**Kick-off: robot arm for machine-loading cells**

A supplier to machine builders wants a floor-standing, six-axis industrial robot arm from us. Its customers will build the arm into cells that load heavy castings into machine tools, a job now done with hoists. They bring their own control cabinet, grippers and hoses, and they want an arm that bolts down and plugs in.

What they need:

- Payload 120 kg, gripper included, with its centre of gravity up to 200 mm in front of the tool flange and 100 mm off its axis.
- The wrist centre reaches at least 2.1 m from the vertical axis, and the arm turns through at least 270°.
- At least 80°/s on the first three axes and 100°/s on the last three.
- A taught point is repeated within 1 mm.
- At most 1,900 kg without the cabinet, for their lifting gear.
- The foot stands on an 800 mm square plate, with M20 anchors in a 580 mm square.
- Tool flange to ISO 9409-1-100-6-M8. The cabinet supplies 200 V three-phase servo power.
- Tapped M10 points near the shoulder and the elbow for the customers' hoses and valves.
- Coolant mist and chips are everywhere, and no lubricant may drip on the work.
- Moving cables last eight million cycles.
- ISO 10218-1 applies. The loaded arm stays put when power fails, and the first three axes have hard stops.
- A failed motor can be changed without taking the arm apart.

We plan 1,000 a year, at a works cost below 30,000 euros each, without the cabinet.

We are a foundry with a machine shop. The foundry doesn't guarantee sound iron in sections much over 60 mm. The milling machines have three axes, so every further side of a piece costs another set-up.

The designer's answer:

**What 120 kg does at full stretch**

1. The payload weighs 120 × 9.81 = 1,180 N. I put the shoulder 180 mm ahead of the vertical axis and 1,000 mm up, with a 900 mm upper arm and a forearm of 1,300 mm, offset by 270. With the arm 65° forward, the wrist centre reaches 180 + 900 × sin 65° + √(1,300² + 270²) = 2,323 mm.

2. By the mass estimate, this posture loads the shoulder (J2) with about 4,310 N m. The drive I want there gives 3,090 N m continuously. The arm therefore needs balancing, and weight must stay off its far end.

**Keeping weight off the shoulder**

3. The elbow motor (J3) could sit at the elbow. Motor and reducer weigh 38 + 44 = 82 kg, which would add 82 × 9.81 × 0.9 × sin 65° = 656 N m to J2. I put them at the shoulder instead, where they turn a 630 mm lever. A link parallel to the upper arm works the forearm's tail.
   - This parallelogram must never fold flat. The customer's controller must keep arm and lever 35 to 150° apart, with a bumper beyond each end.
   - At 35°, J3's peak of 7,700 N m puts 7,700 / (0.63 × sin 35°) = 21 kN into the link, and the counterweights' weight makes it about 24 kN. Each eye has two tapered roller bearings with a static rating of 88 kN each.

4. The lever also carries two iron counterweights, which balance part of the forearm's weight. Slots 26 mm wide part them into walls of about 60 mm, which the foundry can pour soundly. The turret's cheeks and the arm's fork reach about 70 mm, which the foundry must still confirm.

5. For J2, I want about 3,600 N m of relief at 65° forward, so that the drive keeps torque for acceleration. A counterweight at the lever's radius would weigh 3,600 / (9.81 × 0.63 × sin 65°) = 640 kg and break the mass limit. A spring balancer does it instead. Three nested compression springs pull with 15.4 kN at 65° forward, 0.236 m from the J2 axis: 3,630 N m. Over the whole range, an estimated 1,430 N m at most is left on each of J2 and J3.

6. The wrist motors sit behind the elbow. At the wrist, their 33 kg would load the elbow with 33 × 9.81 × 1.3 = 421 N m. Behind it they help to balance. Three concentric shafts carry their drives through the forearm.

**Turning with little play, and cables through the middle**

7. All six axes use cycloidal reducers with their own output bearings. A planetary gearhead with 3 arcmin of play would let the wrist centre move 2,323 × 0.00087 = 2 mm, twice the allowance.

8. A motor on the J1 axis would block the cables' way, and an outside loop for 270° would sweep the cell. J1 therefore has a hollow reducer, driven through a 31/115-tooth pair from a motor beside the axis. Clamps 0.65 m apart twist the cables by 150 / 0.65 = 230° a metre. They are rated for 360°.

9. The wrist harness bends at J2 on every stroke. As one 21 mm cable it would need a radius of 7.5 × 21 = 158 mm. As seven 7 mm cables it needs 52.5 mm, and an open loop of 80 mm fits.

**What each axis needs and gets**

| Axis | Needs | Drive gives, rated / peak |
|---|---|---|
| J1 | payload alone, 0.4 s to 90°/s: 120 × 2.72² × 3.9 = 3,460 N m | 3,130 / 7,800 N m |
| J2, J3 | 1,430 N m each (estimate) | 3,090 / 7,700 N m |
| J4, J5 | 1,180 × √(0.4² + 0.1²) = 487 N m, plus the hand | 600 / 1,500 N m |
| J6 | 1,180 × 0.1 = 118 N m | 245 / 610 N m |

The payload tilts the J6 reducer with 1,180 × √(0.282² + 0.1²) = 353 N m of its 784, and the J4 reducer with 1,180 × √(0.948² + 0.1²) = 1,125 N m of its 2,450. The rest is for the wrist's weight and for acceleration.

**Iron below, aluminium beyond the elbow**

10. Base, table, upper arm, lever and motor plates are cast iron. Aluminium would be lighter, but iron meets the mass limit, so the cost aim decides for iron. At 1,000 a year a pattern also beats a weldment, which has to be cut, welded and stress-relieved every time.

11. The turret is ductile iron, because its lug takes the blow at J2's stop. Link and balancer bracket are ductile too.

12. From elbow to hand the castings are aluminium A356, since their weight counts at full reach. At the forearm's narrowest neck, about 166 mm outside and 142 inside, the payload causes 1,213 N m / 209,000 mm³ = 6 MPa.

**How the pieces are made**

- Sand castings mostly have 1.5° of draft and 3 mm of stock on milled faces. Those faces lie square to each other, to suit three-axis machines. Eight slanted tapped holes need drill jigs or further set-ups.
- The gearbox lid is milled from 6061 plate. Its three motor pilots are cut from one zero, and two dowels place it on the housing. That holds the gears' 150 mm centres.
- Highly loaded pins and shafts are turned from 42CrMo4, and drive tubes, spacers and tool flange from C45. Bearing seats are ground.
- Spur gears are 16MnCr5, hobbed, case-hardened and ground.
- Duct, guard, panel and junction tray are laser-cut steel.
- Bought: motors with brakes and absolute encoders, reducers, bevel gears, bearings, seals, connectors and cables. One motor size serves J1 to J3 and another J4 to J6. J2 and J3 share reducer and motor plate.

**Order of assembly**

1. Join the J1 reducer, its gear and the table, and bolt them to the base from below on a turn-over stand.
2. Add the turret and the J1 motor.
3. Lower upper arm and lever between the cheeks. Push in both shoulder reducers from outside, then fit plates and motors.
4. Build the forearm on a bench and pin it into the arm's fork. A peel shim sets the preload of the elbow's tapered bearings.
5. Fit link and counterweights. A jam nut holds the balancer's springs drawn up, so that it slides on without load while the arm is plumb.
6. Bolt on the finished wrist. Its three splines engage one after another, the outer one first.
7. Draw in the cables, fill with grease and oil, and set the axes' zeros.

**Check against the brief**

The model doesn't yet contain the struts for J2 and J3 with their fixing points, nor lifting points for the whole arm. Both are due before release.

- Payload: met by the static torques above. The hand, within 0.2 m of J5, would have to weigh 113 / (9.81 × 0.2) = 58 kg to use up what J4 and J5 have left. J1's acceleration with the whole arm stretched is to be tested.
- Reach and turn: met, 2,323 mm and 300°.
- Speed: met. J1 is the slowest main axis, at 2,000 rpm / 132 = 90°/s. J4 and J5 reach 120°/s and J6 180°/s.
- Repeatability: to be tested.
- Mass: met by estimate, 1,600 kg; to be weighed.
- Foot: met, 710 mm square with the given anchors. The battery box overhangs the plate's edge by 32 mm, above the floor.
- Tool flange and 200 V supply: met, with six M8 on a 100 mm circle, a 63 mm pilot and 200 V motors.
- M10 points: met, ten on the turret's cheeks, from about 300 mm below the shoulder axis down, and ten on the elbow housing.
- Coolant and leaks: to be tested. Lip seals, O-rings, gaskets and flange sealant close the gear rooms, and the motors are ordered with shaft seals. The J4 shaft's lip runs at 5.9 m/s, so its track is hardened to 55 HRC. The balancer's rod runs in a bronze bush, which alone would let grease creep out and coolant in. A double-lip wiper therefore sits outside the bush: the inner lip holds the grease, the outer one keeps off coolant and chips. The rod's thread comes close when the arm is plumb, so the bush lies far enough inward to leave the wiper room. The rod's full diameter then reaches 900 − 240 − 119 = 541 mm from the elbow axis, and the wiper ends at 534.5 mm.
- Cable life: to be tested. The wrist harness is rated for ten million bends at 52.5 mm. I estimate 67 mm at the tightest, but a softer cable would hang tighter. The 4 mm earth wire beside the harness has the least margin, an estimated 32 mm against 30; if it hangs tighter, its loop must be lengthened. For the twist at J1, the cable maker must still state a life in cycles.
- Power failure: met. J2's and J3's brakes hold 35 × 129 = 4,515 N m each against an estimated 1,430, J4's and J5's hold 8 × 153 = 1,220 N m each against 487 plus the hand, and J6's holds 8 × 81 = 648 N m against 118. J1's axis is vertical, so no weight turns it.
- Hard stops: fitted. Rubber buffers stand 2° beyond the ranges of J1 and J2. J3 has one on the turret and one between lever and upper arm. At J1 the payload alone brings 0.5 × 120 × 2.72² × 1.57² = 1,094 J. Whether buffers, lugs and the upper arm's cast-iron horns withstand such blows must be worked out before release, then tested.
- ISO 10218-1: to be tested together with the customer's cabinet, which holds the stop circuit. The standard also asks for lifting provisions; points for the whole arm aren't in the model yet and must be added.
- Motor change: met for J1 and J4 to J6, with conditions; not met for J2 and J3. The arm is propped first, because the brake leaves with the motor. For J2 and J3 a prop from below isn't enough: with no payload, the counterweights lift the stretched forearm with at least 1,180 × 1.7 − 1,430 = 576 N m, and the balancer can lift the upper arm. Before release, each of the two must get a bolt-on strut that holds both ways and adjusts to wherever the failed motor left the arm, with its fixing points. Their place, length and strength still have to be worked out, for all of J2's 115° and J3's 145° of travel, with and without payload. For J1 the cable duct must come off, for J4 to J6 the junction box, and J6's motor brings its 920 mm shaft along. J4's and J5's motors close the gearbox, so its oil is drained first.
- Cost: not costed. Iron castings, two motor sizes and shared pieces serve it, but bought parts and works hours have yet to be added up against the 30,000 euros.

Two more points stay open. J2 and J3 limit each other, so the controller must watch both; we must ask the customer whether theirs can. In the table, only 4.8 mm of iron separates one J1 motor thread from the tube seal's seat. If a calculation shows that the tightened screw distorts the seat, the motor's screw pattern must be turned away from it.

design.py (build123d, millimetres) builds the pieces and their assembly, and ends with product, the parts list, where each made piece names the folder of its shop programs. Its other words: bodies: what moves as one, the first standing still; joins: how the copies of a body hold; joints: a tree, each at 0 in the pose drawn; loops: pins that close a linkage; couples: gears, screws, belts and cables; springs: their two ends; cables: drawn only; order: each copy with the way it comes from, and how far; show: about six seconds of the product at work; stands: false if it is held, hung or bolted down; mounted: what a wall, door or bench holds; yearly: how many are made in a year; spec: the ratings, loads, sizes and flows of such a product; drives: what moves each axis; tools: tool points with their payload; tolerances: datums, sizes and fits that matter, by piece. Part 1 of 5:

FILE: design.py
"""Six-axis industrial robot of the 120 kg class: parallel link, counterweight, spring balancer and a geared wrist driven from behind the elbow."""

import functools
import math
from bisect import bisect
from collections import namedtuple
from itertools import accumulate

from build123d import *


FRONT, BACK, LEFT, RIGHT, UP, DOWN = (1, 0, 0), (-1, 0, 0), (0, 1, 0), (0, -1, 0), (0, 0, 1), (0, 0, -1)
SIDES = ((-1, RIGHT), (1, LEFT))
PITCH = {4: 0.7, 5: 0.8, 6: 1, 8: 1.25, 10: 1.5, 12: 1.75, 16: 2}

# Holes start at points on a face that looks along way; thread is the tapped depth, sink a counterbore (diameter, depth), fine a fine pitch, point the slope of the drill's tip, edge the chamfer of the mouth.
Holes = namedtuple("Holes", "name way points d depth thread sink fine point edge", defaults=(0, None, 0, 0.36, 0))
# A milled round rises by depth from its floor at points; cored is the opening that is there before, lead the chamfer of a fit, island what stays standing.
Round = namedtuple("Round", "name way points d depth cored lead island", defaults=(0, 0, 0))
# A turned shape runs along z from start; outside and inside list (diameter, z where it ends).
Turned = namedtuple("Turned", "start outside inside edge", defaults=((), 0.5))
Gear = namedtuple("Gear", "teeth width blank keyed")
Miter = namedtuple("Miter", "module teeth face front back hub keyed")
Key = namedtuple("Key", "width length sink")
Circlip = namedtuple("Circlip", "groove width thick beam lug hole gap")
Coupling = namedtuple("Coupling", "teeth start end")
Motor = namedtuple("Motor", "flange plate pilot pcd hole shaft shoulder reach key draw stator rear cap_d length block bearing sockets")
Reducer = namedtuple("Reducer", "case carrier back face hollow race input holes collar", defaults=(True,))
Spring = namedtuple("Spring", "wire outer coils")
Plug = namedtuple("Plug", "thread d height outlet_d outlet_z outlet")
Gland = namedtuple("Gland", "thread flats bore holes")


def polar(radius, angle, centre=(0, 0)):
    return centre[0] + radius * math.cos(math.radians(angle)), centre[1] + radius * math.sin(math.radians(angle))


def circle_of(count, pcd, first=0, centre=(0, 0)):
    return [polar(pcd / 2, first + k * 360 / count, centre) for k in range(count)]


def on_x(x, points=((0, 0),)):
    return [(x, y, z) for y, z in points]


def on_y(y, points=((0, 0),)):
    return [(x, y, z) for x, z in points]


def on_z(z, points=((0, 0),)):
    return [(x, y, z) for x, y in points]


def ports(way, points, wall):
    """M10 x 1 for a nipple DIN 71412 or a taper plug DIN 906."""
    return Holes("lubricant ports", way, points, 10, wall + 1, 11, fine=1)


def dowel_holes(way, points, dowel, play=0):
    """Reamed holes for half of a dowel's length: tight in one piece, with play in the other."""
    return Holes("dowels", way, points, dowel[0] + play, dowel[1] / 2 + 3, point=JOBBER_POINT)


def zero_mark(way, point):
    """A hole for a mastering pin. The two of a joint stand in line at its zero"""
    return Holes("zero mark", way, [point], 5, 6)


SHOULDER_X, SHOULDER_Z = 180, 1000
ARM_LENGTH, LEVER_LENGTH, FOREARM_OFFSET, FOREARM_LENGTH, HAND_LENGTH = 900, 630, 270, 1300, 200
SWIVEL, ARM_LEAN, LEVER_LEAN, ROLL, BEND = 105, 48, -2, 20, 75
HUB = (SHOULDER_X, SHOULDER_Z)
J1_RANGE, J2_RANGE, J3_RANGE, OVERTRAVEL = 150, (-50, 65), (-115, 30), 2  # upper arm and lever from plumb, forward is positive; the buffers lie OVERTRAVEL beyond
# The controller keeps upper arm and lever 35 to 150 apart, so that the parallelogram never folds flat; a bumper lies beyond each end

# Foundry and fits
STOCK, DRAFT = 3, 1.5
EDGE, CAST_EDGE = 0.5, 1.5  # chamfer of a cut edge, and what stays of a cast bevel once its face is milled
PLAY, WIDE_PLAY = 0.04, 0.2  # of pilots, and of those over 300
LIGHT, SNUG, PRESS, HARD_PRESS = 0.01, 0.02, 0.03, 0.06  # interference of bearing rings to 25, of larger ones, of hubs, and of hubs and pins from 45 up
CLOSE, SLIDE = 0.01, 0.02  # play of a bearing's standing ring, on a shaft and in a housing
MODULE, BACKLASH = 2, 0.12
SPLINE_MODULE, SPLINE_BACKLASH, SPLINE_FLOAT, HOB_RUN_OUT = 1, 0.06, 0.5, 14
SHORT_KEY, LONG_KEY = Key(5, 12, 3), Key(6, 22, 3.5)  # DIN 6885 A 5x5x12 and 6x6x22; the walls of the hollow shafts take no deeper seat
SMALL_DOWEL, DOWEL, LARGE_DOWEL, WEIGHT_DOWEL = (6, 16), (8, 24), (12, 30), (16, 120)
DOWEL_FLOAT = 2  # a dowel that only clocks its piece lies in a slot so much longer than wide
JOBBER_POINT = 0.6  # height over radius of a 118 degree drill point
BUMPER_D, BUMPER_HEIGHT = 50, 20
SMALL_KEY, WRIST_KEY, MAIN_KEY = (SHORT_KEY.width, 2), (LONG_KEY.width, 2.5), (10, 3)  # width, height over the shaft
KEY_ROOM = 0.3

# Servo motors
POWER_PLUG, WRIST_PLUG, SMALL_PLUG = Plug(32, 42, 62, 30, 42, 48), Plug(25, 31, 48, 20, 34, 38), Plug(20, 26, 45, 18, 32, 34)  # no power plug fits an encoder's socket
MAIN_MOTOR = Motor(174, 18, 114.3, 200, 13.5, 35, 10, 79, MAIN_KEY, 12, 240, 325, 152, 380, 100, (40, 80, 18), ((-16, -268, POWER_PLUG), (24, -306, SMALL_PLUG)))
WRIST_MOTOR = Motor(130, 14, 110, 145, 9, 22, 23, 58, WRIST_KEY, 8, 115, 195, 104, 235, 76, (25, 52, 15), ((16, -135, WRIST_PLUG), (-16, -172, SMALL_PLUG)))
PILOT_HEIGHT, SOCKET_HEIGHT, FRONT_SHIELD, BRAKE_LENGTH = 5, 14, 28, 52
MOTOR_RING, WRIST_RING, LID_RING_INSET, RING_CORD, RING_GROOVE = 126, 118, 18.5, 2, (3, 1.55)  # O-rings and their groove's width and depth
NIPPLE_THREAD, PLUG_THREAD, HOSE_OUTLET = 5.5, (-1, -9), (22, 0, 13)


def motor_screws(motor, centre=(0, 0)):
    return circle_of(4, motor.pcd, 45, centre)


def ring_groove(way, floor, bore=MOTOR_RING):
    return Round("O-ring groove", way, floor, bore + RING_CORD + RING_GROOVE[0], RING_GROOVE[1], island=bore + RING_CORD - RING_GROOVE[0])


# Cycloidal reducers, z from the case's seat toward the output
INPUT_COLLAR = (10, 22, 30)
J1_CASE_BOLTS, J1_CARRIER_BOLTS = circle_of(16, 412, 11.25), circle_of(12, 280, 15)
PLATE_PCD, PLATE_BOLT_COUNT = 304, 16
PLATE_BOLTS, HUB_BOLTS = circle_of(PLATE_BOLT_COUNT, PLATE_PCD, 11.25), circle_of(9, 190, 90)
J4_CASE_BOLTS, J4_CARRIER_BOLTS = circle_of(12, 230, 15), circle_of(8, 140, 22.5)
J5_CASE_BOLTS, J5_CARRIER_BOLTS = circle_of(12, 174, 15), circle_of(9, 96, 20)
J6_CASE_BOLTS, J6_CARRIER_BOLTS = circle_of(12, 122, 15), circle_of(6, 80, 15)
J1_DOWEL_AT, J6_DOWEL_AT = [polar(140, 0)], [polar(40, 225)]
J1_REDUCER = Reducer(Turned(-8, ((380, 0), (440, 48), (380, 104))), 340, 4, 134, 110, 10,
                     Turned(-94, ((90 + SNUG, -81), (96, -45), (140, -27), (110 - 2 * PLAY, 50)), ((79, 50),)),
                     (Holes("case", UP, on_z(48, J1_CASE_BOLTS), 13.5, 48), Holes("carrier", UP, on_z(134, J1_CARRIER_BOLTS), 16, 34, 28), dowel_holes(UP, on_z(134, J1_DOWEL_AT), LARGE_DOWEL)))
SHOULDER_REDUCER = Reducer(Turned(-8, ((284, 0), (325, 30), (284, 95))), 245, -4, 105, 58, 8,
                           Turned(-18, ((58 - 2 * PLAY, 60), (36, 95)), ((35, 53), (0, 95))),
                           (Holes("case", DOWN, on_z(0, PLATE_BOLTS), 13.5, 30), Holes("carrier", DOWN, on_z(-4, HUB_BOLTS), 17.5, 109, sink=(26, 17))))
J4_REDUCER = Reducer(Turned(-8, ((200, 0), (250, 75))), 176, -4, 92, 60, 7,
                     Turned(-177, ((58, -135), (60 - 2 * PLAY, 60)), ((47, 60),), 1),
                     (Holes("case", DOWN, on_z(0, J4_CASE_BOLTS), 8, 24, 20), Holes("carrier", DOWN, on_z(-4, J4_CARRIER_BOLTS), 11, 96, sink=(18, 16))))
J5_REDUCER = Reducer(Turned(0, ((190, 22), (156, 50))), 130, -2, 60, 34, 5,
                     Turned(-39, ((15 + LIGHT, -25.5), (18 - PLAY, 0), (31, 56), (20, 60), (15 + LIGHT, 69))),  # runs in a bearing in the cover and one in the knuckle
                     (Holes("case", DOWN, on_z(0, J5_CASE_BOLTS), 9, 22), Holes("carrier", DOWN, on_z(-2, J5_CARRIER_BOLTS), 11, 62, sink=(18, 11))), collar=False)
J6_REDUCER = Reducer(Turned(-6, ((111, 0), (133, 22), (111, 54))), 98, -2, 62, 24, 3,
                     Turned(-103, ((15 - PLAY, -88), (25 + LIGHT, -8), (30, -4), (24 - 2 * PLAY, 40))),
                     (Holes("case", UP, on_z(22, J6_CASE_BOLTS), 5.5, 22), Holes("carrier", UP, on_z(62, J6_CARRIER_BOLTS), 8, 20, 16), dowel_holes(UP, on_z(62, J6_DOWEL_AT), SMALL_DOWEL)))

# Rolling bearings (bore, outside, width)
CENTRE_BEARING, STEADY_BEARING, ELBOW_BEARING, PIVOT_BEARING = (90, 115, 13), (120, 165, 22), (70, 110, 25), (50, 90, 20)
J4_BEARING, J5_BEARING, PINION_BEARING, CORE_BEARING = (65, 90, 13), (45, 58, 7), (40, 90, 36.5), (17, 26, 5)
CROSS_BEARING, TRUNNION_BEARING, J6_BEARING, INPUT_BEARING, LINK_BEARING = (20, 42, 12), (80, 110, 16), (25, 52, 15), (15, 32, 9), (50, 80, 20)

# Lip seals (shaft, seat, width)
TUBE_SEAL, J4_SEAL, J5_SEAL, LID_SEAL = (75, 90, 10), (70, 85, 7), (50, 58, 4), (45, 52, 4)
PINION_SEAL, CORE_SEAL, TRUNNION_SEAL = (45, 60, 7), (17, 26, 6), (80, 100, 10)
LIP_GRIP, SEAL_GRIP, TRACK_GROUND, TRACK_LENGTH = 0.8, 0.3, 0.1, 12
TRACK_HRC, TRACK_DEPTH = 55, 1  # the wrist's drive shafts are induction-hardened under their lips, to DIN 3760


def seal_track(seal, start):
    """The band of a shaft that is hardened for a seal's lip; a drawn tube is ground down to it."""
    return seal[0] - TRACK_GROUND, seal[0] + 1, start, start + TRACK_LENGTH


# Base
FOOT, FOOT_RELIEF, FOOT_TOP, BASE_TOP, DRUM_R, DRUM_WALL = 710, 4, 38, 245, 334, 20
ANCHORS = [(x, y) for x in (-290, 290) for y in (-290, 290)]
PAD_D, RIB_SPREAD, RIB_THICK = 104, 62, 24
TABLE_SEAT = 232
DECK_UNDER, DECK_SEAT = 70, TABLE_SEAT - J1_REDUCER.face
DECK_TOP = DECK_SEAT + 6
PANEL_X, PANEL_Z, PANEL_SIZE, PANEL_THICK, PANEL_OPENING = -346, 120, (260, 160), 6, (214, 116)
PANEL_BOSS = ((-143, 20), (143, 20), (137, 210, 10), (-137, 210, 10))
PANEL_SCREWS = [(y, z) for y in (-118, 118) for z in (-68, 68)]
INLETS, INLET_CUTOUTS = (-68, -4), ((36, 108), (36, 81))  # size 24B for power and 16B for the encoders, EN 175301-801
INLET_SCREWS = [[(y, side * (height / 2 + 11)) for y in (-16, 16) for side in (-1, 1)] for _, height in INLET_CUTOUTS]
BATTERY_Y, BATTERY_SCREWS, BATTERY_LEAD = 66, ((0, -48), (0, 48)), 10
INLET_BACK, LUG_THICK, LUG_MOUTH, PANEL_EARTH, BASE_EARTH = 13, 2, (18, 0, 3), (-98, -20), (-250, -140)
# The wrist harness is seven thin cables, six round one. Their places in it: three motors and the brakes, then three encoders
HARNESS_CABLE = 7
HARNESS_D = 3 * HARNESS_CABLE
HARNESS = ([*(polar(HARNESS_CABLE, angle) for angle in (240, 180, 120)), (0, 0)], [polar(HARNESS_CABLE, angle) for angle in (60, 0, -60)])
# Two clamps hold the six cables and the wrist harness that twist through J1, 0.65 m apart: place across the clamp, diameter, place in the guide tube
BUNDLE = ((-54, 16, (0, -22)), (-38, 8, (-14, -17)), (-22, 16, (16, -9)), (-6, 8, (0, -5)), (16, HARNESS_D, (-16, 3)), (38, 8, (17, 14)), (54, 16, (-2, 22)))
CLAMP_SIZE, CLAMP_SCREWS, BASE_CLAMP = (24, 164, 28), (-73, 73), (-186, 54)
# J1's stop: a dog under the table meets a buffer on one of two lugs in the drum
DOG_R, DOG_D, DOG_SEAT, J1_BUMPER_Z = 266, 56, TABLE_SEAT + 6, 204
DOG_AT, DOG_REST, DOG_REACH = [polar(DOG_R, 180)], 180 - J1_RANGE - OVERTRAVEL, DOG_D / 2 + BUMPER_HEIGHT
STOP_DOG = Turned(182, ((DOG_D - PLAY, DOG_SEAT),), ((26, 199), (17.5, DOG_SEAT)), 1)
J1_STUDS = tuple(Holes("bumper stud", (*polar(1, side * (DOG_REST + 90)), 0), on_z(J1_BUMPER_Z, [polar(DOG_REACH, side * (DOG_REST - 90), polar(DOG_R, side * DOG_REST))]), 10, 24, 18) for side, _ in SIDES)
# J1's grease leaves under the reducer, through a hose to a plug in the drum's wall
DRAIN, DRAIN_OUTLET = ports(DOWN, on_z(DECK_UNDER + 2, [polar(80, 60)]), 23), Holes("drain outlet", LEFT, [(0, DRUM_R + 6, 53)], 10, 22, 22, fine=1)
BASE_SLOT = dowel_holes(UP, on_z(DECK_SEAT, J1_DOWEL_AT), LARGE_DOWEL, PLAY)
BASE_ROUNDS = (Round("feet", DOWN, on_z(0, ANCHORS), PAD_D + 6, STOCK),
               Round("bolt face", DOWN, on_z(DECK_UNDER), 330, STOCK, cored=236),
               Round("reducer seat", UP, on_z(DECK_SEAT), J1_REDUCER.carrier + WIDE_PLAY, 6, cored=230, lead=1),
               Round("tube collar face", UP, on_z(DECK_SEAT - 6), 100, 4, cored=67),
               Round("tube seat", UP, on_z(DECK_UNDER), TUBE_SEAL[0], 22, cored=67, lead=1),
               Round("anchor faces", UP, on_z(FOOT_TOP - 2, ANCHORS), 46, 2))
BASE_HOLES = (Holes("reducer bolts", DOWN, on_z(DECK_UNDER, J1_CARRIER_BOLTS), 17.5, DECK_SEAT - DECK_UNDER),
              Holes("anchor holes", UP, on_z(FOOT_TOP - 2, ANCHORS), 24, FOOT_TOP - 2, edge=EDGE),
              Holes("panel screws", BACK, on_x(PANEL_X, [(y, PANEL_Z + z) for y, z in PANEL_SCREWS]), 6, 20, 15),
              Holes("earth screw", UP, on_z(DECK_TOP, [BASE_EARTH]), 5, 14, 10),
              Holes("clamp screws", DOWN, [(BASE_CLAMP[0], y, BASE_CLAMP[1]) for y in CLAMP_SCREWS], 6, 20, 15),
              *J1_STUDS, DRAIN, DRAIN_OUTLET, zero_mark(BACK, (-DRUM_R - 0.5, 0, BASE_TOP - 14)))
GUIDE_TUBE = Turned(DECK_UNDER + 2, ((TUBE_SEAL[0] - 2 * PLAY, DECK_SEAT - 6), (83, DECK_SEAT - 1), (TUBE_SEAL[0], 360)), ((69, 360),), 1)  # the motors' plugs pass through it

# Table, with the J1 gear room
TABLE_D, TABLE_UNDER, TABLE_TOP, MOTOR_PAD_Z, GEAR_ROOM_TOP = 654, 248, 272, 355, 311
DOME_R, MOTOR_PAD, VENT_AT, VENT_TOP = 136, 182, polar(102, 110), 337
J1_PINION = Gear(31, 26, Turned(0, ((66, 26), (48, 70)), ((35, 70),)), MAIN_KEY)
J1_WHEEL = Gear(115, 22, Turned(0, ((234, 22),), ((96 + PLAY, 22),)), None)
J1_CENTRES, J1_MOTOR_ANGLE = MODULE * (J1_PINION.teeth + J1_WHEEL.teeth) / 2, 210
J1_MOTOR_AT = polar(J1_CENTRES, J1_MOTOR_ANGLE)
J1_WHEEL_Z, J1_WHEEL_BOLTS = TABLE_SEAT + 45, circle_of(6, 120)
J1_WHEEL_HOLES = Holes("wheel screws", UP, on_z(J1_WHEEL.width, J1_WHEEL_BOLTS), 9, J1_WHEEL.width)
TURRET_BOLTS = [polar(277, side * angle) for side in (-1, 1) for angle in (11.25, 56.25, 78.75, 101.25, 123.75, 168.75)]
CENTRE_BEARING_Z, TUBE_SEAL_Z = GEAR_ROOM_TOP + 2, MOTOR_PAD_Z - 11
TABLE_DOWEL = dowel_holes(UP, on_z(TABLE_TOP, [polar(282, 33.75)]), LARGE_DOWEL)
TABLE_ROUNDS = (Round("reducer face", DOWN, on_z(TABLE_SEAT), 460, STOCK, cored=370),
                Round("reducer pilot", DOWN, on_z(TABLE_SEAT + 10), 380 + WIDE_PLAY, 10, cored=370, lead=1),
                Round("ring relief", DOWN, on_z(CENTRE_BEARING_Z + 15), 106, 17, cored=71),
                Round("bearing seat", DOWN, on_z(CENTRE_BEARING_Z + 13), CENTRE_BEARING[1] + SLIDE, 15, cored=106, lead=1),
                Round("dog face", DOWN, on_z(TABLE_SEAT, DOG_AT), 90, STOCK),
                Round("dog seat", DOWN, on_z(DOG_SEAT, DOG_AT), DOG_D, DOG_SEAT - TABLE_SEAT, lead=1),
                Round("turret face", UP, on_z(TABLE_TOP), 640, STOCK + 3, island=524),
                Round("motor face", UP, on_z(MOTOR_PAD_Z, [J1_MOTOR_AT]), 240, STOCK, cored=104),
                Round("seal face", UP, on_z(MOTOR_PAD_Z), 148, STOCK, cored=71),
                Round("motor pilot", UP, on_z(MOTOR_PAD_Z - 8, [J1_MOTOR_AT]), MAIN_MOTOR.pilot + PLAY, 8, cored=104, lead=1),
                Round("tube way", UP, on_z(CENTRE_BEARING_Z + 14), 79, 24, cored=71),
                Round("seal seat", UP, on_z(TUBE_SEAL_Z), TUBE_SEAL[1], MOTOR_PAD_Z - TUBE_SEAL_Z, cored=79, lead=1),
                ring_groove(UP, on_z(MOTOR_PAD_Z - RING_GROOVE[1], [J1_MOTOR_AT])))
TABLE_HOLES = (Holes("reducer bolts", DOWN, on_z(TABLE_SEAT, J1_CASE_BOLTS), 12, 40, 26),
               Holes("turret bolts", UP, on_z(TABLE_TOP, TURRET_BOLTS), 16, TABLE_TOP - TABLE_UNDER, TABLE_TOP - TABLE_UNDER, edge=EDGE),
               Holes("motor screws", UP, on_z(MOTOR_PAD_Z, motor_screws(MAIN_MOTOR, J1_MOTOR_AT)), 12, 23, 20, edge=EDGE),
               ports(BACK, [(J1_MOTOR_AT[0] - MOTOR_PAD / 2 + 1.4, J1_MOTOR_AT[1], 326)], 40),
               ports(UP, on_z(VENT_TOP, [VENT_AT]), VENT_TOP - GEAR_ROOM_TOP),
               Holes("dog screw", DOWN, on_z(DOG_SEAT, DOG_AT), 16, 27, 24),
               zero_mark(BACK, (-TABLE_D / 2, 0, TABLE_UNDER + 9)))

# Turret
FLANGE_D, FLANGE_TOP, FLANGE_SLOPE, CHEEK_IN, CHEEK_OUT, WEB_IN, HEAD_R = 612, 298, 0.04, 130, 200, 172, 182
CHEEK_BACK = polar(HEAD_R, 181, HUB)
CHEEK = (polar(712, 271, CHEEK_BACK), (186, 285), (186, 388, 14), (322, 388, 16), (352, 580, 200), (374, 765, 60), (446, 826, 14), HUB, CHEEK_BACK)
GUSSET = ((-118, 285), (60, 285), (60, 518), (-118, 362, 20))
STOP_LUG = ((30, 870), (30, 982), (-112, 1014, 9), (-118, 988, 9))
BRACKET_LUG = ((60, 1080), (420, 1000, 20), (428, 1100, 60), (318, 1272, 90), (150, 1288, 70), (64, 1226, 36))
CHEEK_POCKET = ((206, 430, 24), (296, 430, 24), (338, 780, 24), (206, 780, 24))
BRIDGE = ((12, 480, 8), (36, 480, 8), (36, 656, 12), (156, 656, 12), (156, 285), (180, 285), (180, 680, 30), (12, 680, 30))
BRACKET_BOLTS = [polar(radius, 90 - lean, HUB) for radius, lean in ((218, -20), (252, 22), (218, 48), (218, 70))]
CHEEK_HOLES, CLIP_AT, DUCT_SCREWS = ((78, 688), (188, 652), (188, 704), (286, 652), (80, 516)), (143, 728), ((50, 780), (50, 830))
TURRET_CLAMP, HARNESS_CLIP, TURRET_EARTH = (BRIDGE[0][0], 502), (135, -36, BRIDGE[-1][1]), (110, -16, BRIDGE[-1][1])
# J2's stop is a lug on the left cheek with a buffer on each face; J3's is a pad on the bridge. The lever's other end of travel is the buffer against the arm
J2_LUG_ANGLE, J2_LUG_R, J2_LUG_HALF, J2_LUG_END, J2_BUMPER_R, J2_BUMPER_Y = 320, (196, 280), 26, -32, 226, -4
J3_STOP, J3_STOP_ANGLE, J3_STOP_Y = (47, 731), 115, 70
J3_PAD = ((*polar(32, J3_STOP_ANGLE + 90, J3_STOP), 5), (24, 668), (130, 668), (*polar(32, J3_STOP_ANGLE - 90, J3_STOP), 5))


def beside_lug(radius, offset, lean=0, centre=(0, 0)):
    """A point offset from the middle line of J2's stop lug, as the upper arm sees it at that lean."""
    return polar(offset, J2_LUG_ANGLE + lean + 90, polar(radius, J2_LUG_ANGLE + lean, centre))


def slanted(angle):
    """A way in the side view."""
    return on_y(0, [polar(1, angle)])[0]


J2_LUG = [(*beside_lug(J2_LUG_R[k], side * J2_LUG_HALF, 0, HUB), 4) for k, side in ((0, -1), (1, -1), (1, 1), (0, 1))]
TURRET_STUDS = (*(Holes("bumper stud", slanted(J2_LUG_ANGLE + side * 90), on_y(J2_BUMPER_Y, [beside_lug(J2_BUMPER_R, side * J2_LUG_HALF, 0, HUB)]), 10, 21, 17) for side, _ in SIDES),
                Holes("bumper stud", slanted(J3_STOP_ANGLE), on_y(J3_STOP_Y, [J3_STOP]), 10, 24, 18))
BRACKET_DOWELS = dowel_holes(RIGHT, on_y(-CHEEK_OUT - 2, ((126, 1240), (312, 1192))), LARGE_DOWEL)
TURRET_DOWELS = (dowel_holes(DOWN, TABLE_DOWEL.points, LARGE_DOWEL, PLAY), BRACKET_DOWELS)
CLIP_REACH, CLIP_BORE, CLIP_BAND = 22, 24, 2
CLIP_R, HARNESS_CLIP_R = CLIP_BORE / 2 + CLIP_BAND, HARNESS_D / 2 + CLIP_BAND
J2_LOOP_R = 80  # bend of the wrist harness between the bridge and the arm's hub
LUG_HOLES = ((-70, 980), (-20, 390))
TURRET_CLAMPING = ((226, -70), (226, 0), (226, 70), (-216, 70), (-150, 150), (-90, 140), (-50, -226), (50, -226), (-50, 226), (50, 226))
TURRET_ROUNDS = (Round("table face", DOWN, on_z(TABLE_TOP), FLANGE_D + 8, STOCK, cored=516),
                 Round("table pilot", DOWN, on_z(TABLE_TOP + 8), 524 + WIDE_PLAY, 8, cored=516, lead=1),
                 *(cut for side, way in SIDES for cut in (
                     Round("reducer flange room", way, on_y(side * (CHEEK_OUT - 30 + STOCK), [HUB]), 327, 30 - STOCK, cored=319),
                     Round("reducer face", way, on_y(side * (CHEEK_OUT - 30), [HUB]), 327, STOCK, cored=276),
                     Round("reducer seat", way, on_y(side * (CHEEK_IN - 1), [HUB]), 284 + PLAY, 41, cored=276, lead=1),
                     Round("plate relief", way, on_y(side * (CHEEK_OUT - 2), [HUB]), 350, 2, cored=327))))
TURRET_HOLES = (Holes("table bolts", UP, on_z(FLANGE_TOP + 2, TURRET_BOLTS), 17.5, FLANGE_TOP + 2 - TABLE_TOP, sink=(28, 12)),
                Holes("clamping holes", UP, [(x, y, FLANGE_TOP + FLANGE_SLOPE * (FLANGE_D / 2 - math.hypot(x, y))) for x, y in TURRET_CLAMPING], 8.5, 24, edge=CAST_EDGE),
                Holes("bracket bolts", RIGHT, on_y(-CHEEK_OUT - 2, BRACKET_BOLTS), 16, 40, 32),
                Holes("harness clip screw", UP, [HARNESS_CLIP], 6, 19, 15),
                Holes("earth screw", UP, [TURRET_EARTH], 5, 14, 10),
                Holes("clamp screws", BACK, [(TURRET_CLAMP[0], y, TURRET_CLAMP[1]) for y in CLAMP_SCREWS], 6, 19, 15),
                *TURRET_STUDS,
                *(holes for side, way in SIDES for holes in (
                    Holes("reducer bolts", way, on_y(side * (CHEEK_OUT - 30), circle_of(PLATE_BOLT_COUNT, PLATE_PCD, 11.25, HUB)), 12, 40, 30),
                    Holes("equipment holes", way, on_y(side * CHEEK_OUT, CHEEK_HOLES), 10, CHEEK_OUT - CHEEK_IN, 20, edge=EDGE),
                    Holes("duct screws", way, on_y(side * CHEEK_OUT, DUCT_SCREWS), 8, CHEEK_OUT - CHEEK_IN, CHEEK_OUT - CHEEK_IN, edge=EDGE),
                    Holes("stop and lashing holes", way, on_y(side * CHEEK_OUT, LUG_HOLES), 10, CHEEK_OUT - WEB_IN, CHEEK_OUT - WEB_IN, edge=EDGE),
                    zero_mark(FRONT, (SHOULDER_X + HEAD_R, side * (CHEEK_IN + 9), SHOULDER_Z)),
                    Holes("clip screw", way, on_y(side * CHEEK_OUT, [CLIP_AT]), 6, 20, 15))))
PLATE_D, PLATE_RIM, PLATE_THICK, PLATE_PORTS = 346, 27, 36, circle_of(2, 220, 105)
PLATE_ROUNDS = (Round("reducer face", DOWN, on_z(0), PLATE_D + 8, STOCK, cored=276),
                Round("reducer pilot", DOWN, on_z(9), 284 + PLAY, 9, cored=274, lead=1),
                Round("motor face", UP, on_z(PLATE_THICK), 256, STOCK, cored=104),
                Round("motor pilot", UP, on_z(8), MAIN_MOTOR.pilot + PLAY, PLATE_THICK - 8, cored=104, lead=1),
                ring_groove(UP, on_z(PLATE_THICK - RING_GROOVE[1])))
PLATE_HOLES = (Holes("reducer bolts", UP, on_z(PLATE_RIM, PLATE_BOLTS), 13.5, PLATE_RIM, sink=(21, 10), edge=EDGE),
               Holes("motor screws", UP, on_z(PLATE_THICK, motor_screws(MAIN_MOTOR)), 12, 23, 20),
               ports(UP, on_z(PLATE_THICK, PLATE_PORTS), PLATE_THICK - 9))

# The cable duct closes the room of J2's cable loop from behind; the guard covers the cables round the arm's hub
SHEET, SHEET_BEND = 3, 3
DUCT_X, DUCT_WIDTH, DUCT_Z = -58, 86, (742, 972)
DUCT_SIDE = ((72, DUCT_Z[0]), (72, 880), (24, DUCT_Z[1]))
GUARD_R, GUARD_IN, GUARD_WIDTH, GUARD_FROM, GUARD_SWEEP = 228, 148, 58, 138, 140
GUARD_SCREWS = [polar(156, GUARD_FROM + GUARD_SWEEP * k / 8) for k in (1, 4, 7)]

# Upper arm: z along it from J2. Rows: z, x from and to, y from and to, fullness, parting
ARM_PARTING, ARM_WALL, ARM_HUB_R, ARM_HUB_Y, OUTPUT_Y = -36, 14, 172, (-100, 34), CHEEK_OUT - SHOULDER_REDUCER.face
ARM_ROWS = [(z, x0, x1, y0, y1, n, ARM_PARTING) for z, x0, x1, y0, y1, n in (
    (190, -26, 96, -84, 24, 3), (290, -84, 128, -122, 120, 4), (400, -146, 146, -200, 200, 5), (470, -138, 146, -198, 198, 5),
    (630, -96, 128, -140, 140, 4.5), (760, -102, 112, -176, 176, 5), (860, -104, 104, -182, 182, 6), (1004, -104, 104, -182, 182, 6))]
ARM_ROOM_ROWS = [(z, x0, x1, y0, y1, n, ARM_PARTING) for z, x0, x1, y0, y1, n in (
    (240, -36, 94, -76, 0, 3), (300, -72, 112, -104, 100, 4), (400, -130, 131, -182, 182, 5), (470, -122, 131, -182, 182, 5), (630, -81, 113, -125, 125, 4.5),
    (760, -87, 97, -161, 161, 5))]
NECK_TAPER, NECK_LENGTH = 7, 440
FORK_IN, FORK_OUT = 115, 185
FORK_GAP = ((-180, 520), (180, 810), (180, 1060), (-180, 1060))
ARM_INLET, ARM_OUTLET = (135, 110, 62), (0, 560, 80)  # cable windows: z, length, width; x, z, diameter
ARM_GATE = (0, 201, 414)  # a pad for the sprue
BUMPER_AT = (-147, ARM_PARTING, 410)
HORN_FACE, HORN_Y = J2_LUG_HALF + BUMPER_HEIGHT, (-39, 22)
HORN = ((150, HORN_FACE, 6), (254, HORN_FACE, 6), (254, HORN_FACE + 26, 12), (100, HORN_FACE + 80, 6))  # meets J2's buffer: along and across the lug
HORNS = [[(*beside_lug(along, side * across, lean + side * OVERTRAVEL), blend) for along, across, blend in HORN[::side]] for side, lean in zip((-1, 1), J2_RANGE)]
HORN_ROOT = beside_lug(184, -HORN_FACE - 25, J2_RANGE[0] - OVERTRAVEL)  # of the long horn, where a riser feeds it
HUB_PAD_R, HUB_CLIP_ANGLES, HUB_EARTH_ANGLE = ARM_HUB_R + 4, (284, 170), 302
HUB_PADS = [Holes("hub pad screw", slanted(angle), on_y(ARM_PARTING, [polar(HUB_PAD_R, angle)]), d, 18, 13, point=JOBBER_POINT) for angle, d in zip((*HUB_CLIP_ANGLES, HUB_EARTH_ANGLE), (6, 6, 5))]
ARM_CLIP = (-22, 176, 680)
ARM_CLAMPING, HUB_CLAMPING = ((-60, 435), (60, 435), (-50, 800), (50, 800)), ((-70, 184), (70, 184))
ARM_ROUNDS = (Round("hub face", RIGHT, on_y(ARM_HUB_Y[0]), 2 * ARM_HUB_R, STOCK),
              Round("carrier seat", RIGHT, on_y(-OUTPUT_Y), SHOULDER_REDUCER.carrier + PLAY, 5, lead=1),
              Round("inner hub face", LEFT, on_y(ARM_HUB_Y[1]), 226, STOCK, cored=148),
              Round("steady bearing seat", LEFT, on_y(ARM_HUB_Y[1] - STEADY_BEARING[2] - 1), STEADY_BEARING[1] + PLAY, STEADY_BEARING[2] + 1, cored=148, lead=1),  # the ring floats in it
              *(cut for side, way in SIDES for cut in (
                  Round("fork face", way, on_y(side * FORK_OUT, [(0, ARM_LENGTH)]), 140, STOCK, cored=76),
                  Round("fork bore", way, on_y(side * (FORK_IN - 1), [(0, ARM_LENGTH)]), 85, FORK_OUT - FORK_IN + 1, cored=76, lead=1))))
ARM_HOLES = (Holes("carrier bolts", RIGHT, on_y(-OUTPUT_Y, HUB_BOLTS), 16, 40, 32),
             Holes("guard screws", RIGHT, on_y(ARM_HUB_Y[0], GUARD_SCREWS), 6, 20, 15),
             Holes("bumper stud", BACK, [BUMPER_AT], 10, 24, 24),
             Holes("clip screw", LEFT, [ARM_CLIP], 6, 20, 15),
             *HUB_PADS, zero_mark(FRONT, (ARM_HUB_R - 1, ARM_HUB_Y[0] + 14, 0)),
             *(Holes("clamping holes", way, on_y(y, HUB_CLAMPING), 8.5, 30, edge=EDGE) for y, (_, way) in zip((ARM_HUB_Y[0] + 2, ARM_HUB_Y[1] - 4), SIDES)),
             *(Holes("clamping holes", way, on_y(side * 200, ARM_CLAMPING), 8.5, 86) for side, way in SIDES))

# J3 lever, counterweights and link: z along the lever from J2
LEVER_Y = (40, 100)
LEVER = ((-176, -172, 170), (172, -172, 170), (172, 70, 140), (64, 180, 70), (72, 716, 60), (6, 780, 40), (-70, 750, 60), (-142, 650, 60))
LEVER_HEAD = ((62, 560, 20), (62, 712, 50), (4, 768, 32), (-64, 741, 50), (-132, 647, 50), (-132, 560, 20))
LEVER_POCKET = ((-130, 200, 30), (30, 200, 30), (34, 520, 30), (-116, 520, 30))
LEVER_RIB, LEVER_MARK = ((-144, 385, 8), (-96, 385, 8), (-96, 546, 8), (-136, 546, 8)), ((-128, 180, 8), (-88, 180, 8), (-88, 250, 8), (-128, 250, 8))
LEVER_BUMPER = (67.6, sum(LEVER_Y) / 2, 420)
PIN_AT, WEIGHT_BOLTS = (0, LEVER_LENGTH), ((-106, 632), (-68, 696), (-24, 738))
PIN_BORE, WEIGHT_DOWELS = 55, ((-96, 672), (-46, 718))  # the counterweights hang on two dowels until they are bolted
LEVER_DOWELS = Holes("dowels", LEFT, on_y(LEVER_Y[1], WEIGHT_DOWELS), WEIGHT_DOWEL[0], 60)
LEVER_ROUNDS = (Round("spigot end", RIGHT, on_y(13), 146, STOCK, cored=70),
                Round("bearing spigot", RIGHT, on_y(ARM_HUB_Y[1]), 162, ARM_HUB_Y[1] - 13, lead=1, island=STEADY_BEARING[0] + SNUG),
                Round("hub face", LEFT, on_y(LEVER_Y[1]), 300, STOCK, cored=70),
                Round("carrier seat", LEFT, on_y(OUTPUT_Y), SHOULDER_REDUCER.carrier + PLAY, 5, cored=70, lead=1),
                Round("pin bore", LEFT, on_y(LEVER_Y[0] - 1, [PIN_AT]), PIN_BORE, 61, cored=47, lead=1))
LEVER_HOLES = (Holes("carrier bolts", LEFT, on_y(OUTPUT_Y, HUB_BOLTS), 16, 40, 32),
               Holes("counterweight bolts", LEFT, on_y(LEVER_Y[1], WEIGHT_BOLTS), 17.5, 60),
               Holes("bumper stud", FRONT, [LEVER_BUMPER], 10, 24, 18),
               Holes("clamping holes", LEFT, on_y(LEVER_Y[1], ((-111, -111), (111, -111), (-20, 490))), 8.5, 60))
WEIGHT_Y, LINK_ROOM_Y, LEFT_WEIGHT_PARTING = 255, -34, LEVER_Y[1] + CAST_EDGE
RIGHT_WEIGHT = ((-166, 632, 26), (-10, 510, 40), (76, 510, 28), (176, 746, 50), (140, 812, 40), (20, 822, 110), (-86, 738, 260))
LEFT_WEIGHT = ((-164, 510, 26), (76, 510, 26), (176, 746, 50), (140, 812, 40), (20, 822, 110), (-86, 738, 260), (-164, 622, 40))
LINK_ROOM = ((-16, 480), (230, 480), (230, 860), (30, 860), (-14, 706, 20), (-86, 664, 40), (-86, 596, 40), (-40, 560, 20))
PIN_POCKET, CLAMP_RECESS = (80, 26), (26, 9)  # room for the ends of the lever pin
# The counterweights are as nearly solid as the foundry casts iron: two narrow slots, open along the inner face, part each into walls of about 60
WEIGHT_SLOT, WEIGHT_FLOOR, FRONT_SLOT = 26, 45, ((0, 550), (112, 758))
RIGHT_SLOTS, LEFT_SLOTS = (FRONT_SLOT, ((-68, 614), (36, 750))), (FRONT_SLOT, ((-94, 574), (32, 756)))
RIGHT_LIFTING, LEFT_LIFTING = (FRONT_SLOT[1], (94, 724), (12, 570)), (FRONT_SLOT[1], (12, 570))
RIGHT_WEIGHT_HOLES = (Holes("counterweight bolts", LEFT, on_y(LEVER_Y[0], WEIGHT_BOLTS), 16, 40, 32),
                      Holes("lifting holes", RIGHT, on_y(-WEIGHT_Y, RIGHT_LIFTING), 10, WEIGHT_FLOOR + 1, 20, edge=EDGE),
                      Holes("dowels", LEFT, on_y(LEVER_Y[0], WEIGHT_DOWELS), WEIGHT_DOWEL[0] + PLAY, 33, point=JOBBER_POINT))
LEFT_WEIGHT_HOLES = (Holes("counterweight bolts", LEFT, on_y(WEIGHT_Y, WEIGHT_BOLTS), 17.5, WEIGHT_Y - LEVER_Y[1], sink=(28, 40), edge=EDGE),
                     Holes("lifting holes", LEFT, on_y(WEIGHT_Y, LEFT_LIFTING), 10, WEIGHT_FLOOR + 1, 20, edge=EDGE),
                     Holes("dowels", RIGHT, on_y(LEVER_Y[1], WEIGHT_DOWELS), WEIGHT_DOWEL[0] + PLAY, 33, point=JOBBER_POINT))
LINK_EYE, LINK_SHANK, LINK_HALF = 64, 35, 26
LINK_EYES = ((0, 0), (0, ARM_LENGTH))
# Each eye has two tapered roller bearings back to back on a rib; their static rating is 88 kN each, against 24 kN at J3's peak
LINK_RIB = 4
CONE_FACE = LINK_RIB + LINK_BEARING[2]
LINK_ROUNDS = (Round("rib bore", LEFT, on_y(-LINK_RIB - 1, LINK_EYES), 72, LINK_HALF + LINK_RIB + 1, cored=64),
               *(Round("bearing seats", way, on_y(side * LINK_RIB, LINK_EYES), LINK_BEARING[1] - PRESS, LINK_HALF - LINK_RIB, cored=64, lead=1) for side, way in SIDES))
LINK_HOLES = (Holes("clamping holes", LEFT, on_y(LINK_HALF, [(0, z) for z in (90, ARM_LENGTH / 2, ARM_LENGTH - 90)]), 8.5, 2 * LINK_HALF),)
LINK_SPACER = Turned(-LINK_RIB, ((58, LINK_RIB),), ((50 + 2 * PLAY, LINK_RIB),))  # chosen by length to give the pair its preload
LEVER_PIN = Turned(1 - CONE_FACE, ((50 - CLOSE, LEVER_Y[0] + 1), (PIN_BORE + HARD_PRESS, LEVER_Y[1]), (66, LEVER_Y[1] + 10)))
LEVER_SPACER = Turned(CONE_FACE, ((60, LEVER_Y[0] - 10), (72, LEVER_Y[0])), ((50 + 2 * PLAY, LEVER_Y[0]),))
TAIL_BORE = 58  # also the tail pin's shoulder and its sleeve, which abut the cones of two bearings 32010
TAIL_PIN = Turned(-110, ((66, -100), (TAIL_BORE + HARD_PRESS, -CONE_FACE), (50 - CLOSE, 100)))
TAIL_SLEEVE = Turned(CONE_FACE, ((TAIL_BORE - SLIDE, 101),), ((50 + SLIDE, 101),))
END_PLATE = Turned(0, ((60, 12),), ((17.5, 12),), 1)
END_THREAD = (16, 40, 32)  # in the ends of pins and shafts: size, drilled, tapped

# Balancer: barrel, head and cap along z from the elbow; rod and piston along z from the lower pivot
BALANCER_Y, BALANCER_RISE, BARREL_D, BARREL_BORE, BARREL_Z = -315, 240, 210, 190, (60, 570)
BARREL_THREAD, FINE_PITCH, THREAD_LENGTH, RELIEF = 195, 2, 25, 5
BARREL = Turned(BARREL_Z[0], ((BARREL_D, BARREL_Z[1]),), ((BARREL_THREAD, BARREL_Z[0] + 32), (BARREL_BORE, BARREL_Z[1] - 32), (BARREL_THREAD, BARREL_Z[1])), 1)
LOCK_SCREW = (8, 8)
BARREL_LOCKS = tuple(Holes("lock screws", way, [(way[0] * BARREL_D / 2, 0, z) for z in (BARREL_Z[0] + 15, BARREL_Z[1] - 15)], LOCK_SCREW[0], 10, 10) for way in (FRONT, BACK))
HEAD_END, HEAD_HALF = -72, 100
HEAD_SEATS = (PIVOT_BEARING[2] + 0.5, PIVOT_BEARING[2])  # the outer bearing stops on the spacer, not on its seat's floor
HEAD_ROUNDS = tuple(cut for (side, way), depth in zip(SIDES, HEAD_SEATS) for cut in (
    Round("bearing face", way, on_y(side * HEAD_HALF), 112, 8, cored=76),
    Round("bearing seat", way, on_y(side * (HEAD_HALF - depth)), PIVOT_BEARING[1] - SNUG, depth, cored=76, lead=1)))
PIVOT_SPACER = Turned(PIVOT_BEARING[2] - HEAD_HALF, ((62, HEAD_HALF - PIVOT_BEARING[2]),), ((51, HEAD_HALF - PIVOT_BEARING[2]),), 1)  # takes the end screw's pull from one inner ring to the other
SPRING_SEAT, SPRING_SPIGOT = BARREL_Z[1] - THREAD_LENGTH, 78
ROD_WIPER = (38, 5, 6.5)  # outside, width, and width with the outer lip
# From inside, the cap's bore takes the bush and then the wiper, which stays clear of the rod's thread when the arm is plumb
BARREL_CAP = Turned(498, ((SPRING_SPIGOT, SPRING_SEAT), (BARREL_THREAD, BARREL_Z[1]), (BARREL_D, 582)), ((40, 528), (ROD_WIPER[0], 533), (34.5, 535), (31, 551), (56, 582)), 1)
CAP_HOLES = Holes("pin spanner holes", UP, on_z(BARREL_CAP.outside[-1][1], circle_of(4, 150, 45)), 10, 12)
ROD_D, ROD_THREAD, ROD_END_LENGTH, ROD_SHOULDER, PISTON_Z = 30, 24, 94, 118, 550
ROD = Turned(ROD_END_LENGTH - 38, ((ROD_THREAD, ROD_SHOULDER), (ROD_D, PISTON_Z), (ROD_THREAD, PISTON_Z + 48)), edge=1)
ROD_GROUND = 0.06  # leaves room for the chrome, and for the bush to close as it is pressed in
ROD_TRACK = (ROD_D - ROD_GROUND, ROD_D + 1, ROD_SHOULDER, PISTON_Z)
ROD_SOCKET = 12  # a hexagon key holds the rod while its nuts are turned
ROD_PILOT = Holes("socket pilot", UP, on_z(ROD.outside[-1][1]), ROD_SOCKET + 0.2, ROD_SOCKET + 4)
PISTON = Turned(PISTON_Z - 10, ((SPRING_SPIGOT, PISTON_Z), (BARREL_BORE - 0.6, PISTON_Z + 20)), ((ROD_D + 0.1, PISTON_Z), (ROD_THREAD + 0.5, PISTON_Z + 20)), 1)
OUTER_SPRING, MIDDLE_SPRING, INNER_SPRING, SPRING_FREE = Spring(20, 184, 8.5), Spring(15, 138, 12), Spring(11, 102, 17), 470
BRACKET_Y = (-CHEEK_OUT - 2, -266)
BRACKET = ((70, 1176, 22), (180, 1186, 120), (290, 1152, 120), (364, 1034, 22), (424, 1060, 26), (392, 1160, 90), (304, 1270, 70), (146, 1290, 50), (76, 1232, 30))
BRACKET_ROUNDS = (Round("pin face", RIGHT, on_y(BRACKET_Y[1] + 2, [(SHOULDER_X, SHOULDER_Z + BALANCER_RISE)]), 62, 2),
                  Round("pin bore", RIGHT, on_y(BRACKET_Y[1] + 54, [(SHOULDER_X, SHOULDER_Z + BALANCER_RISE)]), 45, 52, lead=1))
BRACKET_HOLES = (Holes("bracket bolts", RIGHT, on_y(BRACKET_Y[1], BRACKET_BOLTS), 17.5, 64, sink=(28, 20), edge=EDGE),)
BRACKET_SOCKETS = dowel_holes(LEFT, BRACKET_DOWELS.points, LARGE_DOWEL, PLAY)
BALANCER_PIN = Turned(-324.5, ((25, -305), (32, -300), (52, -264), (45 + HARD_PRESS, -214)), edge=1)


def balancer_length(lean):
    return math.dist(polar(ARM_LENGTH, lean), (BALANCER_RISE, 0))


# Elbow housing: x along the forearm from J3, z toward the forearm's axis
ELBOW_HALF, ELBOW_HUB_R, ELBOW_FRONT, GEARBOX_FACE, GEARBOX_FLOOR, TAIL_END, EAR_Y = 110, 98, 110, -400, -335, -700, (38, 100)
ELBOW_SIDE = ((90, 10, 60), (90, 310, 50), (-380, 310, 50), (-380, -36, 50), (-30, -24, 60))
ROOM_BACK, EAR_GAP = GEARBOX_FLOOR + 22, 58
ELBOW_ROOM = ((74, 20, 48), (74, 296, 38), (ROOM_BACK, 296, 38), (ROOM_BACK, -18, 20), (-32, -10, 48))
ELBOW_TAIL = ((-290, -26, 20), (-290, 80, 20), (-398, 80, 14), (-398, 34, 12), (-600, 41, 50), (TAIL_END - STOCK, 41, 14), (TAIL_END - STOCK, -58, 18),
              (-560, -60, 30), (-530, -74, 20), (-480, -74, 20), (-450, -61, 30), (-400, -62, 200))
TAIL_STOP, TAIL_STOP_Y = ((-540, -86, 8), (-470, -86, 8), (-470, -28, 8), (-540, -28, 8)), 32  # lands on the arm's bumper
WRIST_PINION = Gear(52, 16, Turned(0, ((108, 16), (40, 36)), ((22, 36),)), WRIST_KEY)  # comes out through the pilot with its motor
J4_WHEEL = Gear(98, 16, Turned(0, ((200, 16), (82, 38), (73, 42)), ((65 - PRESS, 42),)), WRIST_KEY)
J5_WHEEL = Gear(98, 16, Turned(0, ((200, 16),), ((45 - PRESS, 16),)), SMALL_KEY)
WRIST_CENTRES, WRIST_SPREAD = MODULE * (WRIST_PINION.teeth + J4_WHEEL.teeth) / 2, 27
SPINE_AT = (0, FOREARM_OFFSET)
J4_MOTOR_AT, J5_MOTOR_AT = (polar(WRIST_CENTRES, 270 + side * WRIST_SPREAD, SPINE_AT) for side in (-1, 1))
WRIST_MOTORS_AT = (J4_MOTOR_AT, J5_MOTOR_AT, SPINE_AT)
GEARBOX_R, GEARBOX_RIM, LID_THICK = (94, 94, 126), 23, 20
LID_FACE = GEARBOX_FACE - LID_THICK
LOBE_SCREW_R, TOP_SCREW_R = GEARBOX_R[0] - 10, GEARBOX_R[2] - 10
LID_SCREWS = [(0, J4_MOTOR_AT[1] - LOBE_SCREW_R), *(polar(TOP_SCREW_R, a, SPINE_AT) for a in (22, 65, 115, 158)),
              *(polar(LOBE_SCREW_R, 90 - side * a, centre) for centre, side in ((J4_MOTOR_AT, -1), (J5_MOTOR_AT, 1)) for a in (76, 120))]
LID_DOWELS = (polar(LOBE_SCREW_R, 188, J4_MOTOR_AT), polar(LOBE_SCREW_R, -8, J5_MOTOR_AT))
FOREARM_FLANGE, FOREARM_SPIGOT, FOREARM_PCD = 262, 180, 236
FOREARM_BOLTS = circle_of(12, FOREARM_PCD, 15)
TRAY_SCREWS, ELBOW_EQUIPMENT = [(y, z) for y in (-83, 83) for z in (-28, 16)], ((-500, 102, -14), (-240, 100, 60), (-130, 100, 60), (-240, 100, 140), (10, 100, 140))
ELBOW_CLIPS = ((-130, 100, J5_MOTOR_AT[1]), (-355, J5_MOTOR_AT[0] + GEARBOX_R[1], J5_MOTOR_AT[1]))

ELBOW_ROUNDS = (Round("forearm face", FRONT, on_x(ELBOW_FRONT, [SPINE_AT]), FOREARM_FLANGE + 10, STOCK, cored=170),
                Round("forearm pilot", FRONT, on_x(ELBOW_FRONT - 9, [SPINE_AT]), FOREARM_SPIGOT, 9, cored=170, lead=1),
                Round("J4 bearing seat", BACK, on_x(GEARBOX_FLOOR + J4_BEARING[2], [SPINE_AT]), J4_BEARING[1] + SLIDE, J4_BEARING[2], cored=76, lead=1),
                Round("J4 seal seat", BACK, on_x(ROOM_BACK + 1, [SPINE_AT]), J4_SEAL[1], ROOM_BACK + 1 - GEARBOX_FLOOR - J4_BEARING[2], cored=76, lead=0.5),
                *(cut for side, way in SIDES for cut in (
                    Round("hub face", way, on_y(side * ELBOW_HALF), 2 * ELBOW_HUB_R, STOCK, cored=98),
                    Round("elbow bearing seat", way, on_y(side * (ELBOW_HALF - ELBOW_BEARING[2])), ELBOW_BEARING[1] - HARD_PRESS, ELBOW_BEARING[2], cored=98, lead=1),
                    Round("ear face", way, on_y(side * EAR_Y[1], [(-LEVER_LENGTH, 0)]), 70, 2, cored=48),
                    Round("ear bore", way, on_y(side * (EAR_Y[0] - 1), [(-LEVER_LENGTH, 0)]), TAIL_BORE, EAR_Y[1] - EAR_Y[0] + 1, cored=48, lead=1))))
ELBOW_HOLES = (Holes("forearm bolts", FRONT, on_x(ELBOW_FRONT, [(y, FOREARM_OFFSET + z) for y, z in FOREARM_BOLTS]), 12, 29.5, 26.5),
               Holes("lid screws", BACK, on_x(GEARBOX_FACE, LID_SCREWS), 8, 25, 19),
               Holes("tray screws", BACK, on_x(TAIL_END, TRAY_SCREWS), 8, 25, 19),
               Holes("bearing keepers", BACK, on_x(GEARBOX_FLOOR, circle_of(4, 110, 45, SPINE_AT)), 8, 22, 22),
               Holes("clip screws", LEFT, ELBOW_CLIPS, 6, 17, 13),
               *(Holes("equipment holes", way, [(x, side * y, z) for x, y, z in ELBOW_EQUIPMENT], 10, 46, 22, edge=EDGE) for side, way in SIDES))
ELBOW_DOWELS = (dowel_holes(BACK, on_x(GEARBOX_FACE, LID_DOWELS), DOWEL), dowel_holes(FRONT, on_x(ELBOW_FRONT, [polar(FOREARM_PCD / 2, 90, SPINE_AT)]), DOWEL))
LID_ROUNDS = (Round("J6 motor pilot", BACK, on_x(LID_FACE + 6, [SPINE_AT]), WRIST_MOTOR.pilot + PLAY, 6, lead=1),
              Round("seal seat", BACK, on_x(LID_FACE + 14, [SPINE_AT]), LID_SEAL[1], 8, lead=0.5),
              Round("J5 bearing seat", FRONT, on_x(GEARBOX_FACE - J5_BEARING[2], [SPINE_AT]), J5_BEARING[1] + SLIDE, J5_BEARING[2], lead=0.5),
              Round("J4 and J5 motor pilots", BACK, on_x(GEARBOX_FACE + 0.4, WRIST_MOTORS_AT[:2]), WRIST_MOTOR.pilot + PLAY, LID_THICK + 0.4, lead=1),
              ring_groove(BACK, on_x(LID_FACE + RING_GROOVE[1], WRIST_MOTORS_AT), WRIST_RING))
LID_HOLES = (Holes("lid screws", BACK, on_x(LID_FACE, LID_SCREWS), 9, LID_THICK),
             Holes("motor screws", BACK, on_x(LID_FACE, [p for centre in WRIST_MOTORS_AT for p in motor_screws(WRIST_MOTOR, centre)]), 8, 15, 13),
             ports(BACK, on_x(LID_FACE, [polar(86, 90, SPINE_AT), polar(100, 208, SPINE_AT)]), LID_THICK))
LID_DOWEL_HOLES = Holes("lid dowels", BACK, on_x(LID_FACE, LID_DOWELS), DOWEL[0] + PLAY, LID_THICK)
# Shaft and cap make up one through pin: each is pressed into its ear and enters its own cone from outside, and the shaft's end is a spigot in the cap
CONE_Y = ELBOW_HALF - ELBOW_BEARING[2]
ELBOW_SHAFT = Turned(BALANCER_Y - HEAD_HALF + 1, ((50 - CLOSE, BALANCER_Y + HEAD_HALF), (60, -203), (100, -FORK_OUT), (85 + HARD_PRESS, -FORK_IN), (80, -ELBOW_HALF),
                                                  (70 + SNUG, -CONE_Y), (68, CONE_Y - 3), (50 - CLOSE, 172)), edge=1)
ELBOW_CAP = Turned(CONE_Y, ((70 + SNUG, ELBOW_HALF), (80, FORK_IN), (85 + HARD_PRESS, FORK_OUT + 1), (110, FORK_OUT + 11)), ((50 + SLIDE, 174), (0, FORK_OUT + 11)), 1)
ELBOW_CAP_HOLE = Holes("end screw", UP, on_z(ELBOW_CAP.outside[-1][1]), 17.5, 22)
ELBOW_SHIM = (18, 48, 2)  # peeled until the elbow's tapered bearings have their preload

# Junction box on the tail
TRAY_THICK, HOOD_HEIGHT, HOOD_WALL, TUNNEL_HALF, TUNNEL_TOP = 8, 102, 6, LINK_HALF + 10, 28  # the link swings into the tunnel as the arm stretches
TRAY = ((-125, -56, 45), (-TUNNEL_HALF, -56, 24), (-TUNNEL_HALF, TUNNEL_TOP, 14), (TUNNEL_HALF, TUNNEL_TOP, 14), (TUNNEL_HALF, -56, 24), (125, -56, 45), (125, 270, 45), (-125, 270, 45))
HOOD_SCREWS = [(y, z) for y in (-110, 110) for z in (20, 160)]
GLANDS = [(-57, 241), (-97, 238), (-66, 207), (-97, 207), *((y, z) for z in (238, 207) for y in (66, 97))]  # harness power and encoders, then power and encoder of J5, J6 and J4
LARGE_GLAND, MIDDLE_GLAND = Gland(32, 34, HARNESS_CABLE, circle_of(4, 12, 270)), Gland(25, 27, HARNESS_CABLE, circle_of(3, 10, 60))  # their seals have a hole for each cable of the harness
SMALL_GLAND, GLAND_PITCH, GLAND_HEIGHT = Gland(16, 19, 10, [(0, 0)]), 1.5, 25
TERMINAL_Z, TERMINAL_SCREWS, TRAY_EARTH = 100, ((-92, 100), (92, 100)), (0, 190)
HOOD_HOLES = (Holes("hood screws", UP, on_z(HOOD_HEIGHT, HOOD_SCREWS), 9, HOOD_HEIGHT, sink=(15, 20), edge=EDGE),)
TRAY_HOLES = (Holes("hood screws", UP, on_z(TRAY_THICK, HOOD_SCREWS), 8, TRAY_THICK, TRAY_THICK), Holes("terminal screws", UP, on_z(TRAY_THICK, TERMINAL_SCREWS), 6, TRAY_THICK, TRAY_THICK),
              Holes("earth screw", UP, on_z(TRAY_THICK, [TRAY_EARTH]), 5, TRAY_THICK, TRAY_THICK),
              *(Holes("glands", DOWN, on_z(0, points), gland[0], TRAY_THICK, TRAY_THICK, fine=GLAND_PITCH) for gland, points in ((LARGE_GLAND, GLANDS[:1]), (MIDDLE_GLAND, GLANDS[1:2]), (SMALL_GLAND, GLANDS[2:]))))

# Forearm and the three concentric drive tubes in it, z along the forearm from J3
FOREARM_END, FOREARM_RIM, NOSE_D, NOSE_RIM, NOSE_NECK = 752, 24, 250, 28, 102
FOREARM_SKIN = ((103, 150), (92, 600, 400), (82, 672, 40), (97, 708))  # radius, z, blend
WEB_Z, WEB_HOLE = (599, 617), 82  # carries the outer tube's front bearing
FOREARM_CORE = ((84, 130), (91, 170, 100), (81, WEB_Z[0], 6), (WEB_HOLE / 2, WEB_Z[0]), (WEB_HOLE / 2, WEB_Z[1]), (78, WEB_Z[1], 6), (70, 674, 50), (86, 720))
WEB_SEAT = Round("bearing seat", UP, on_z(WEB_Z[0] - 1), J4_BEARING[1] + SLIDE, WEB_Z[1] - WEB_Z[0] + 1, lead=1)
FOREARM_WASHER, NOSE_WASHER = (13, 24, 2.5), (8.4, 16, 1.6)
FOREARM_HOLES = (Holes("elbow bolts", UP, on_z(ELBOW_FRONT + FOREARM_RIM, FOREARM_BOLTS), 13.5, FOREARM_RIM),
                 Holes("reducer bolts", DOWN, on_z(FOREARM_END - NOSE_RIM, J4_CASE_BOLTS), 9, NOSE_RIM),
                 zero_mark(LEFT, (0, NOSE_D / 2, FOREARM_END - 10)))
FOREARM_DOWEL = dowel_holes(DOWN, on_z(ELBOW_FRONT, [polar(FOREARM_PCD / 2, 90)]), DOWEL, PLAY)
# Involute splines couple the tubes to the wrist. They enter one after another, 10 apart, the outer one first; a bush on each inner tube keeps it within 0.5 of the next until then.
J4_SPLINE, J5_SPLINE, J6_SPLINE = Coupling(56, 575, 615), Coupling(37, 541, 571), Coupling(15, 503, 523)
J5_BUSH, J6_BUSH = (45, 53, 20), (28, 34, 20)
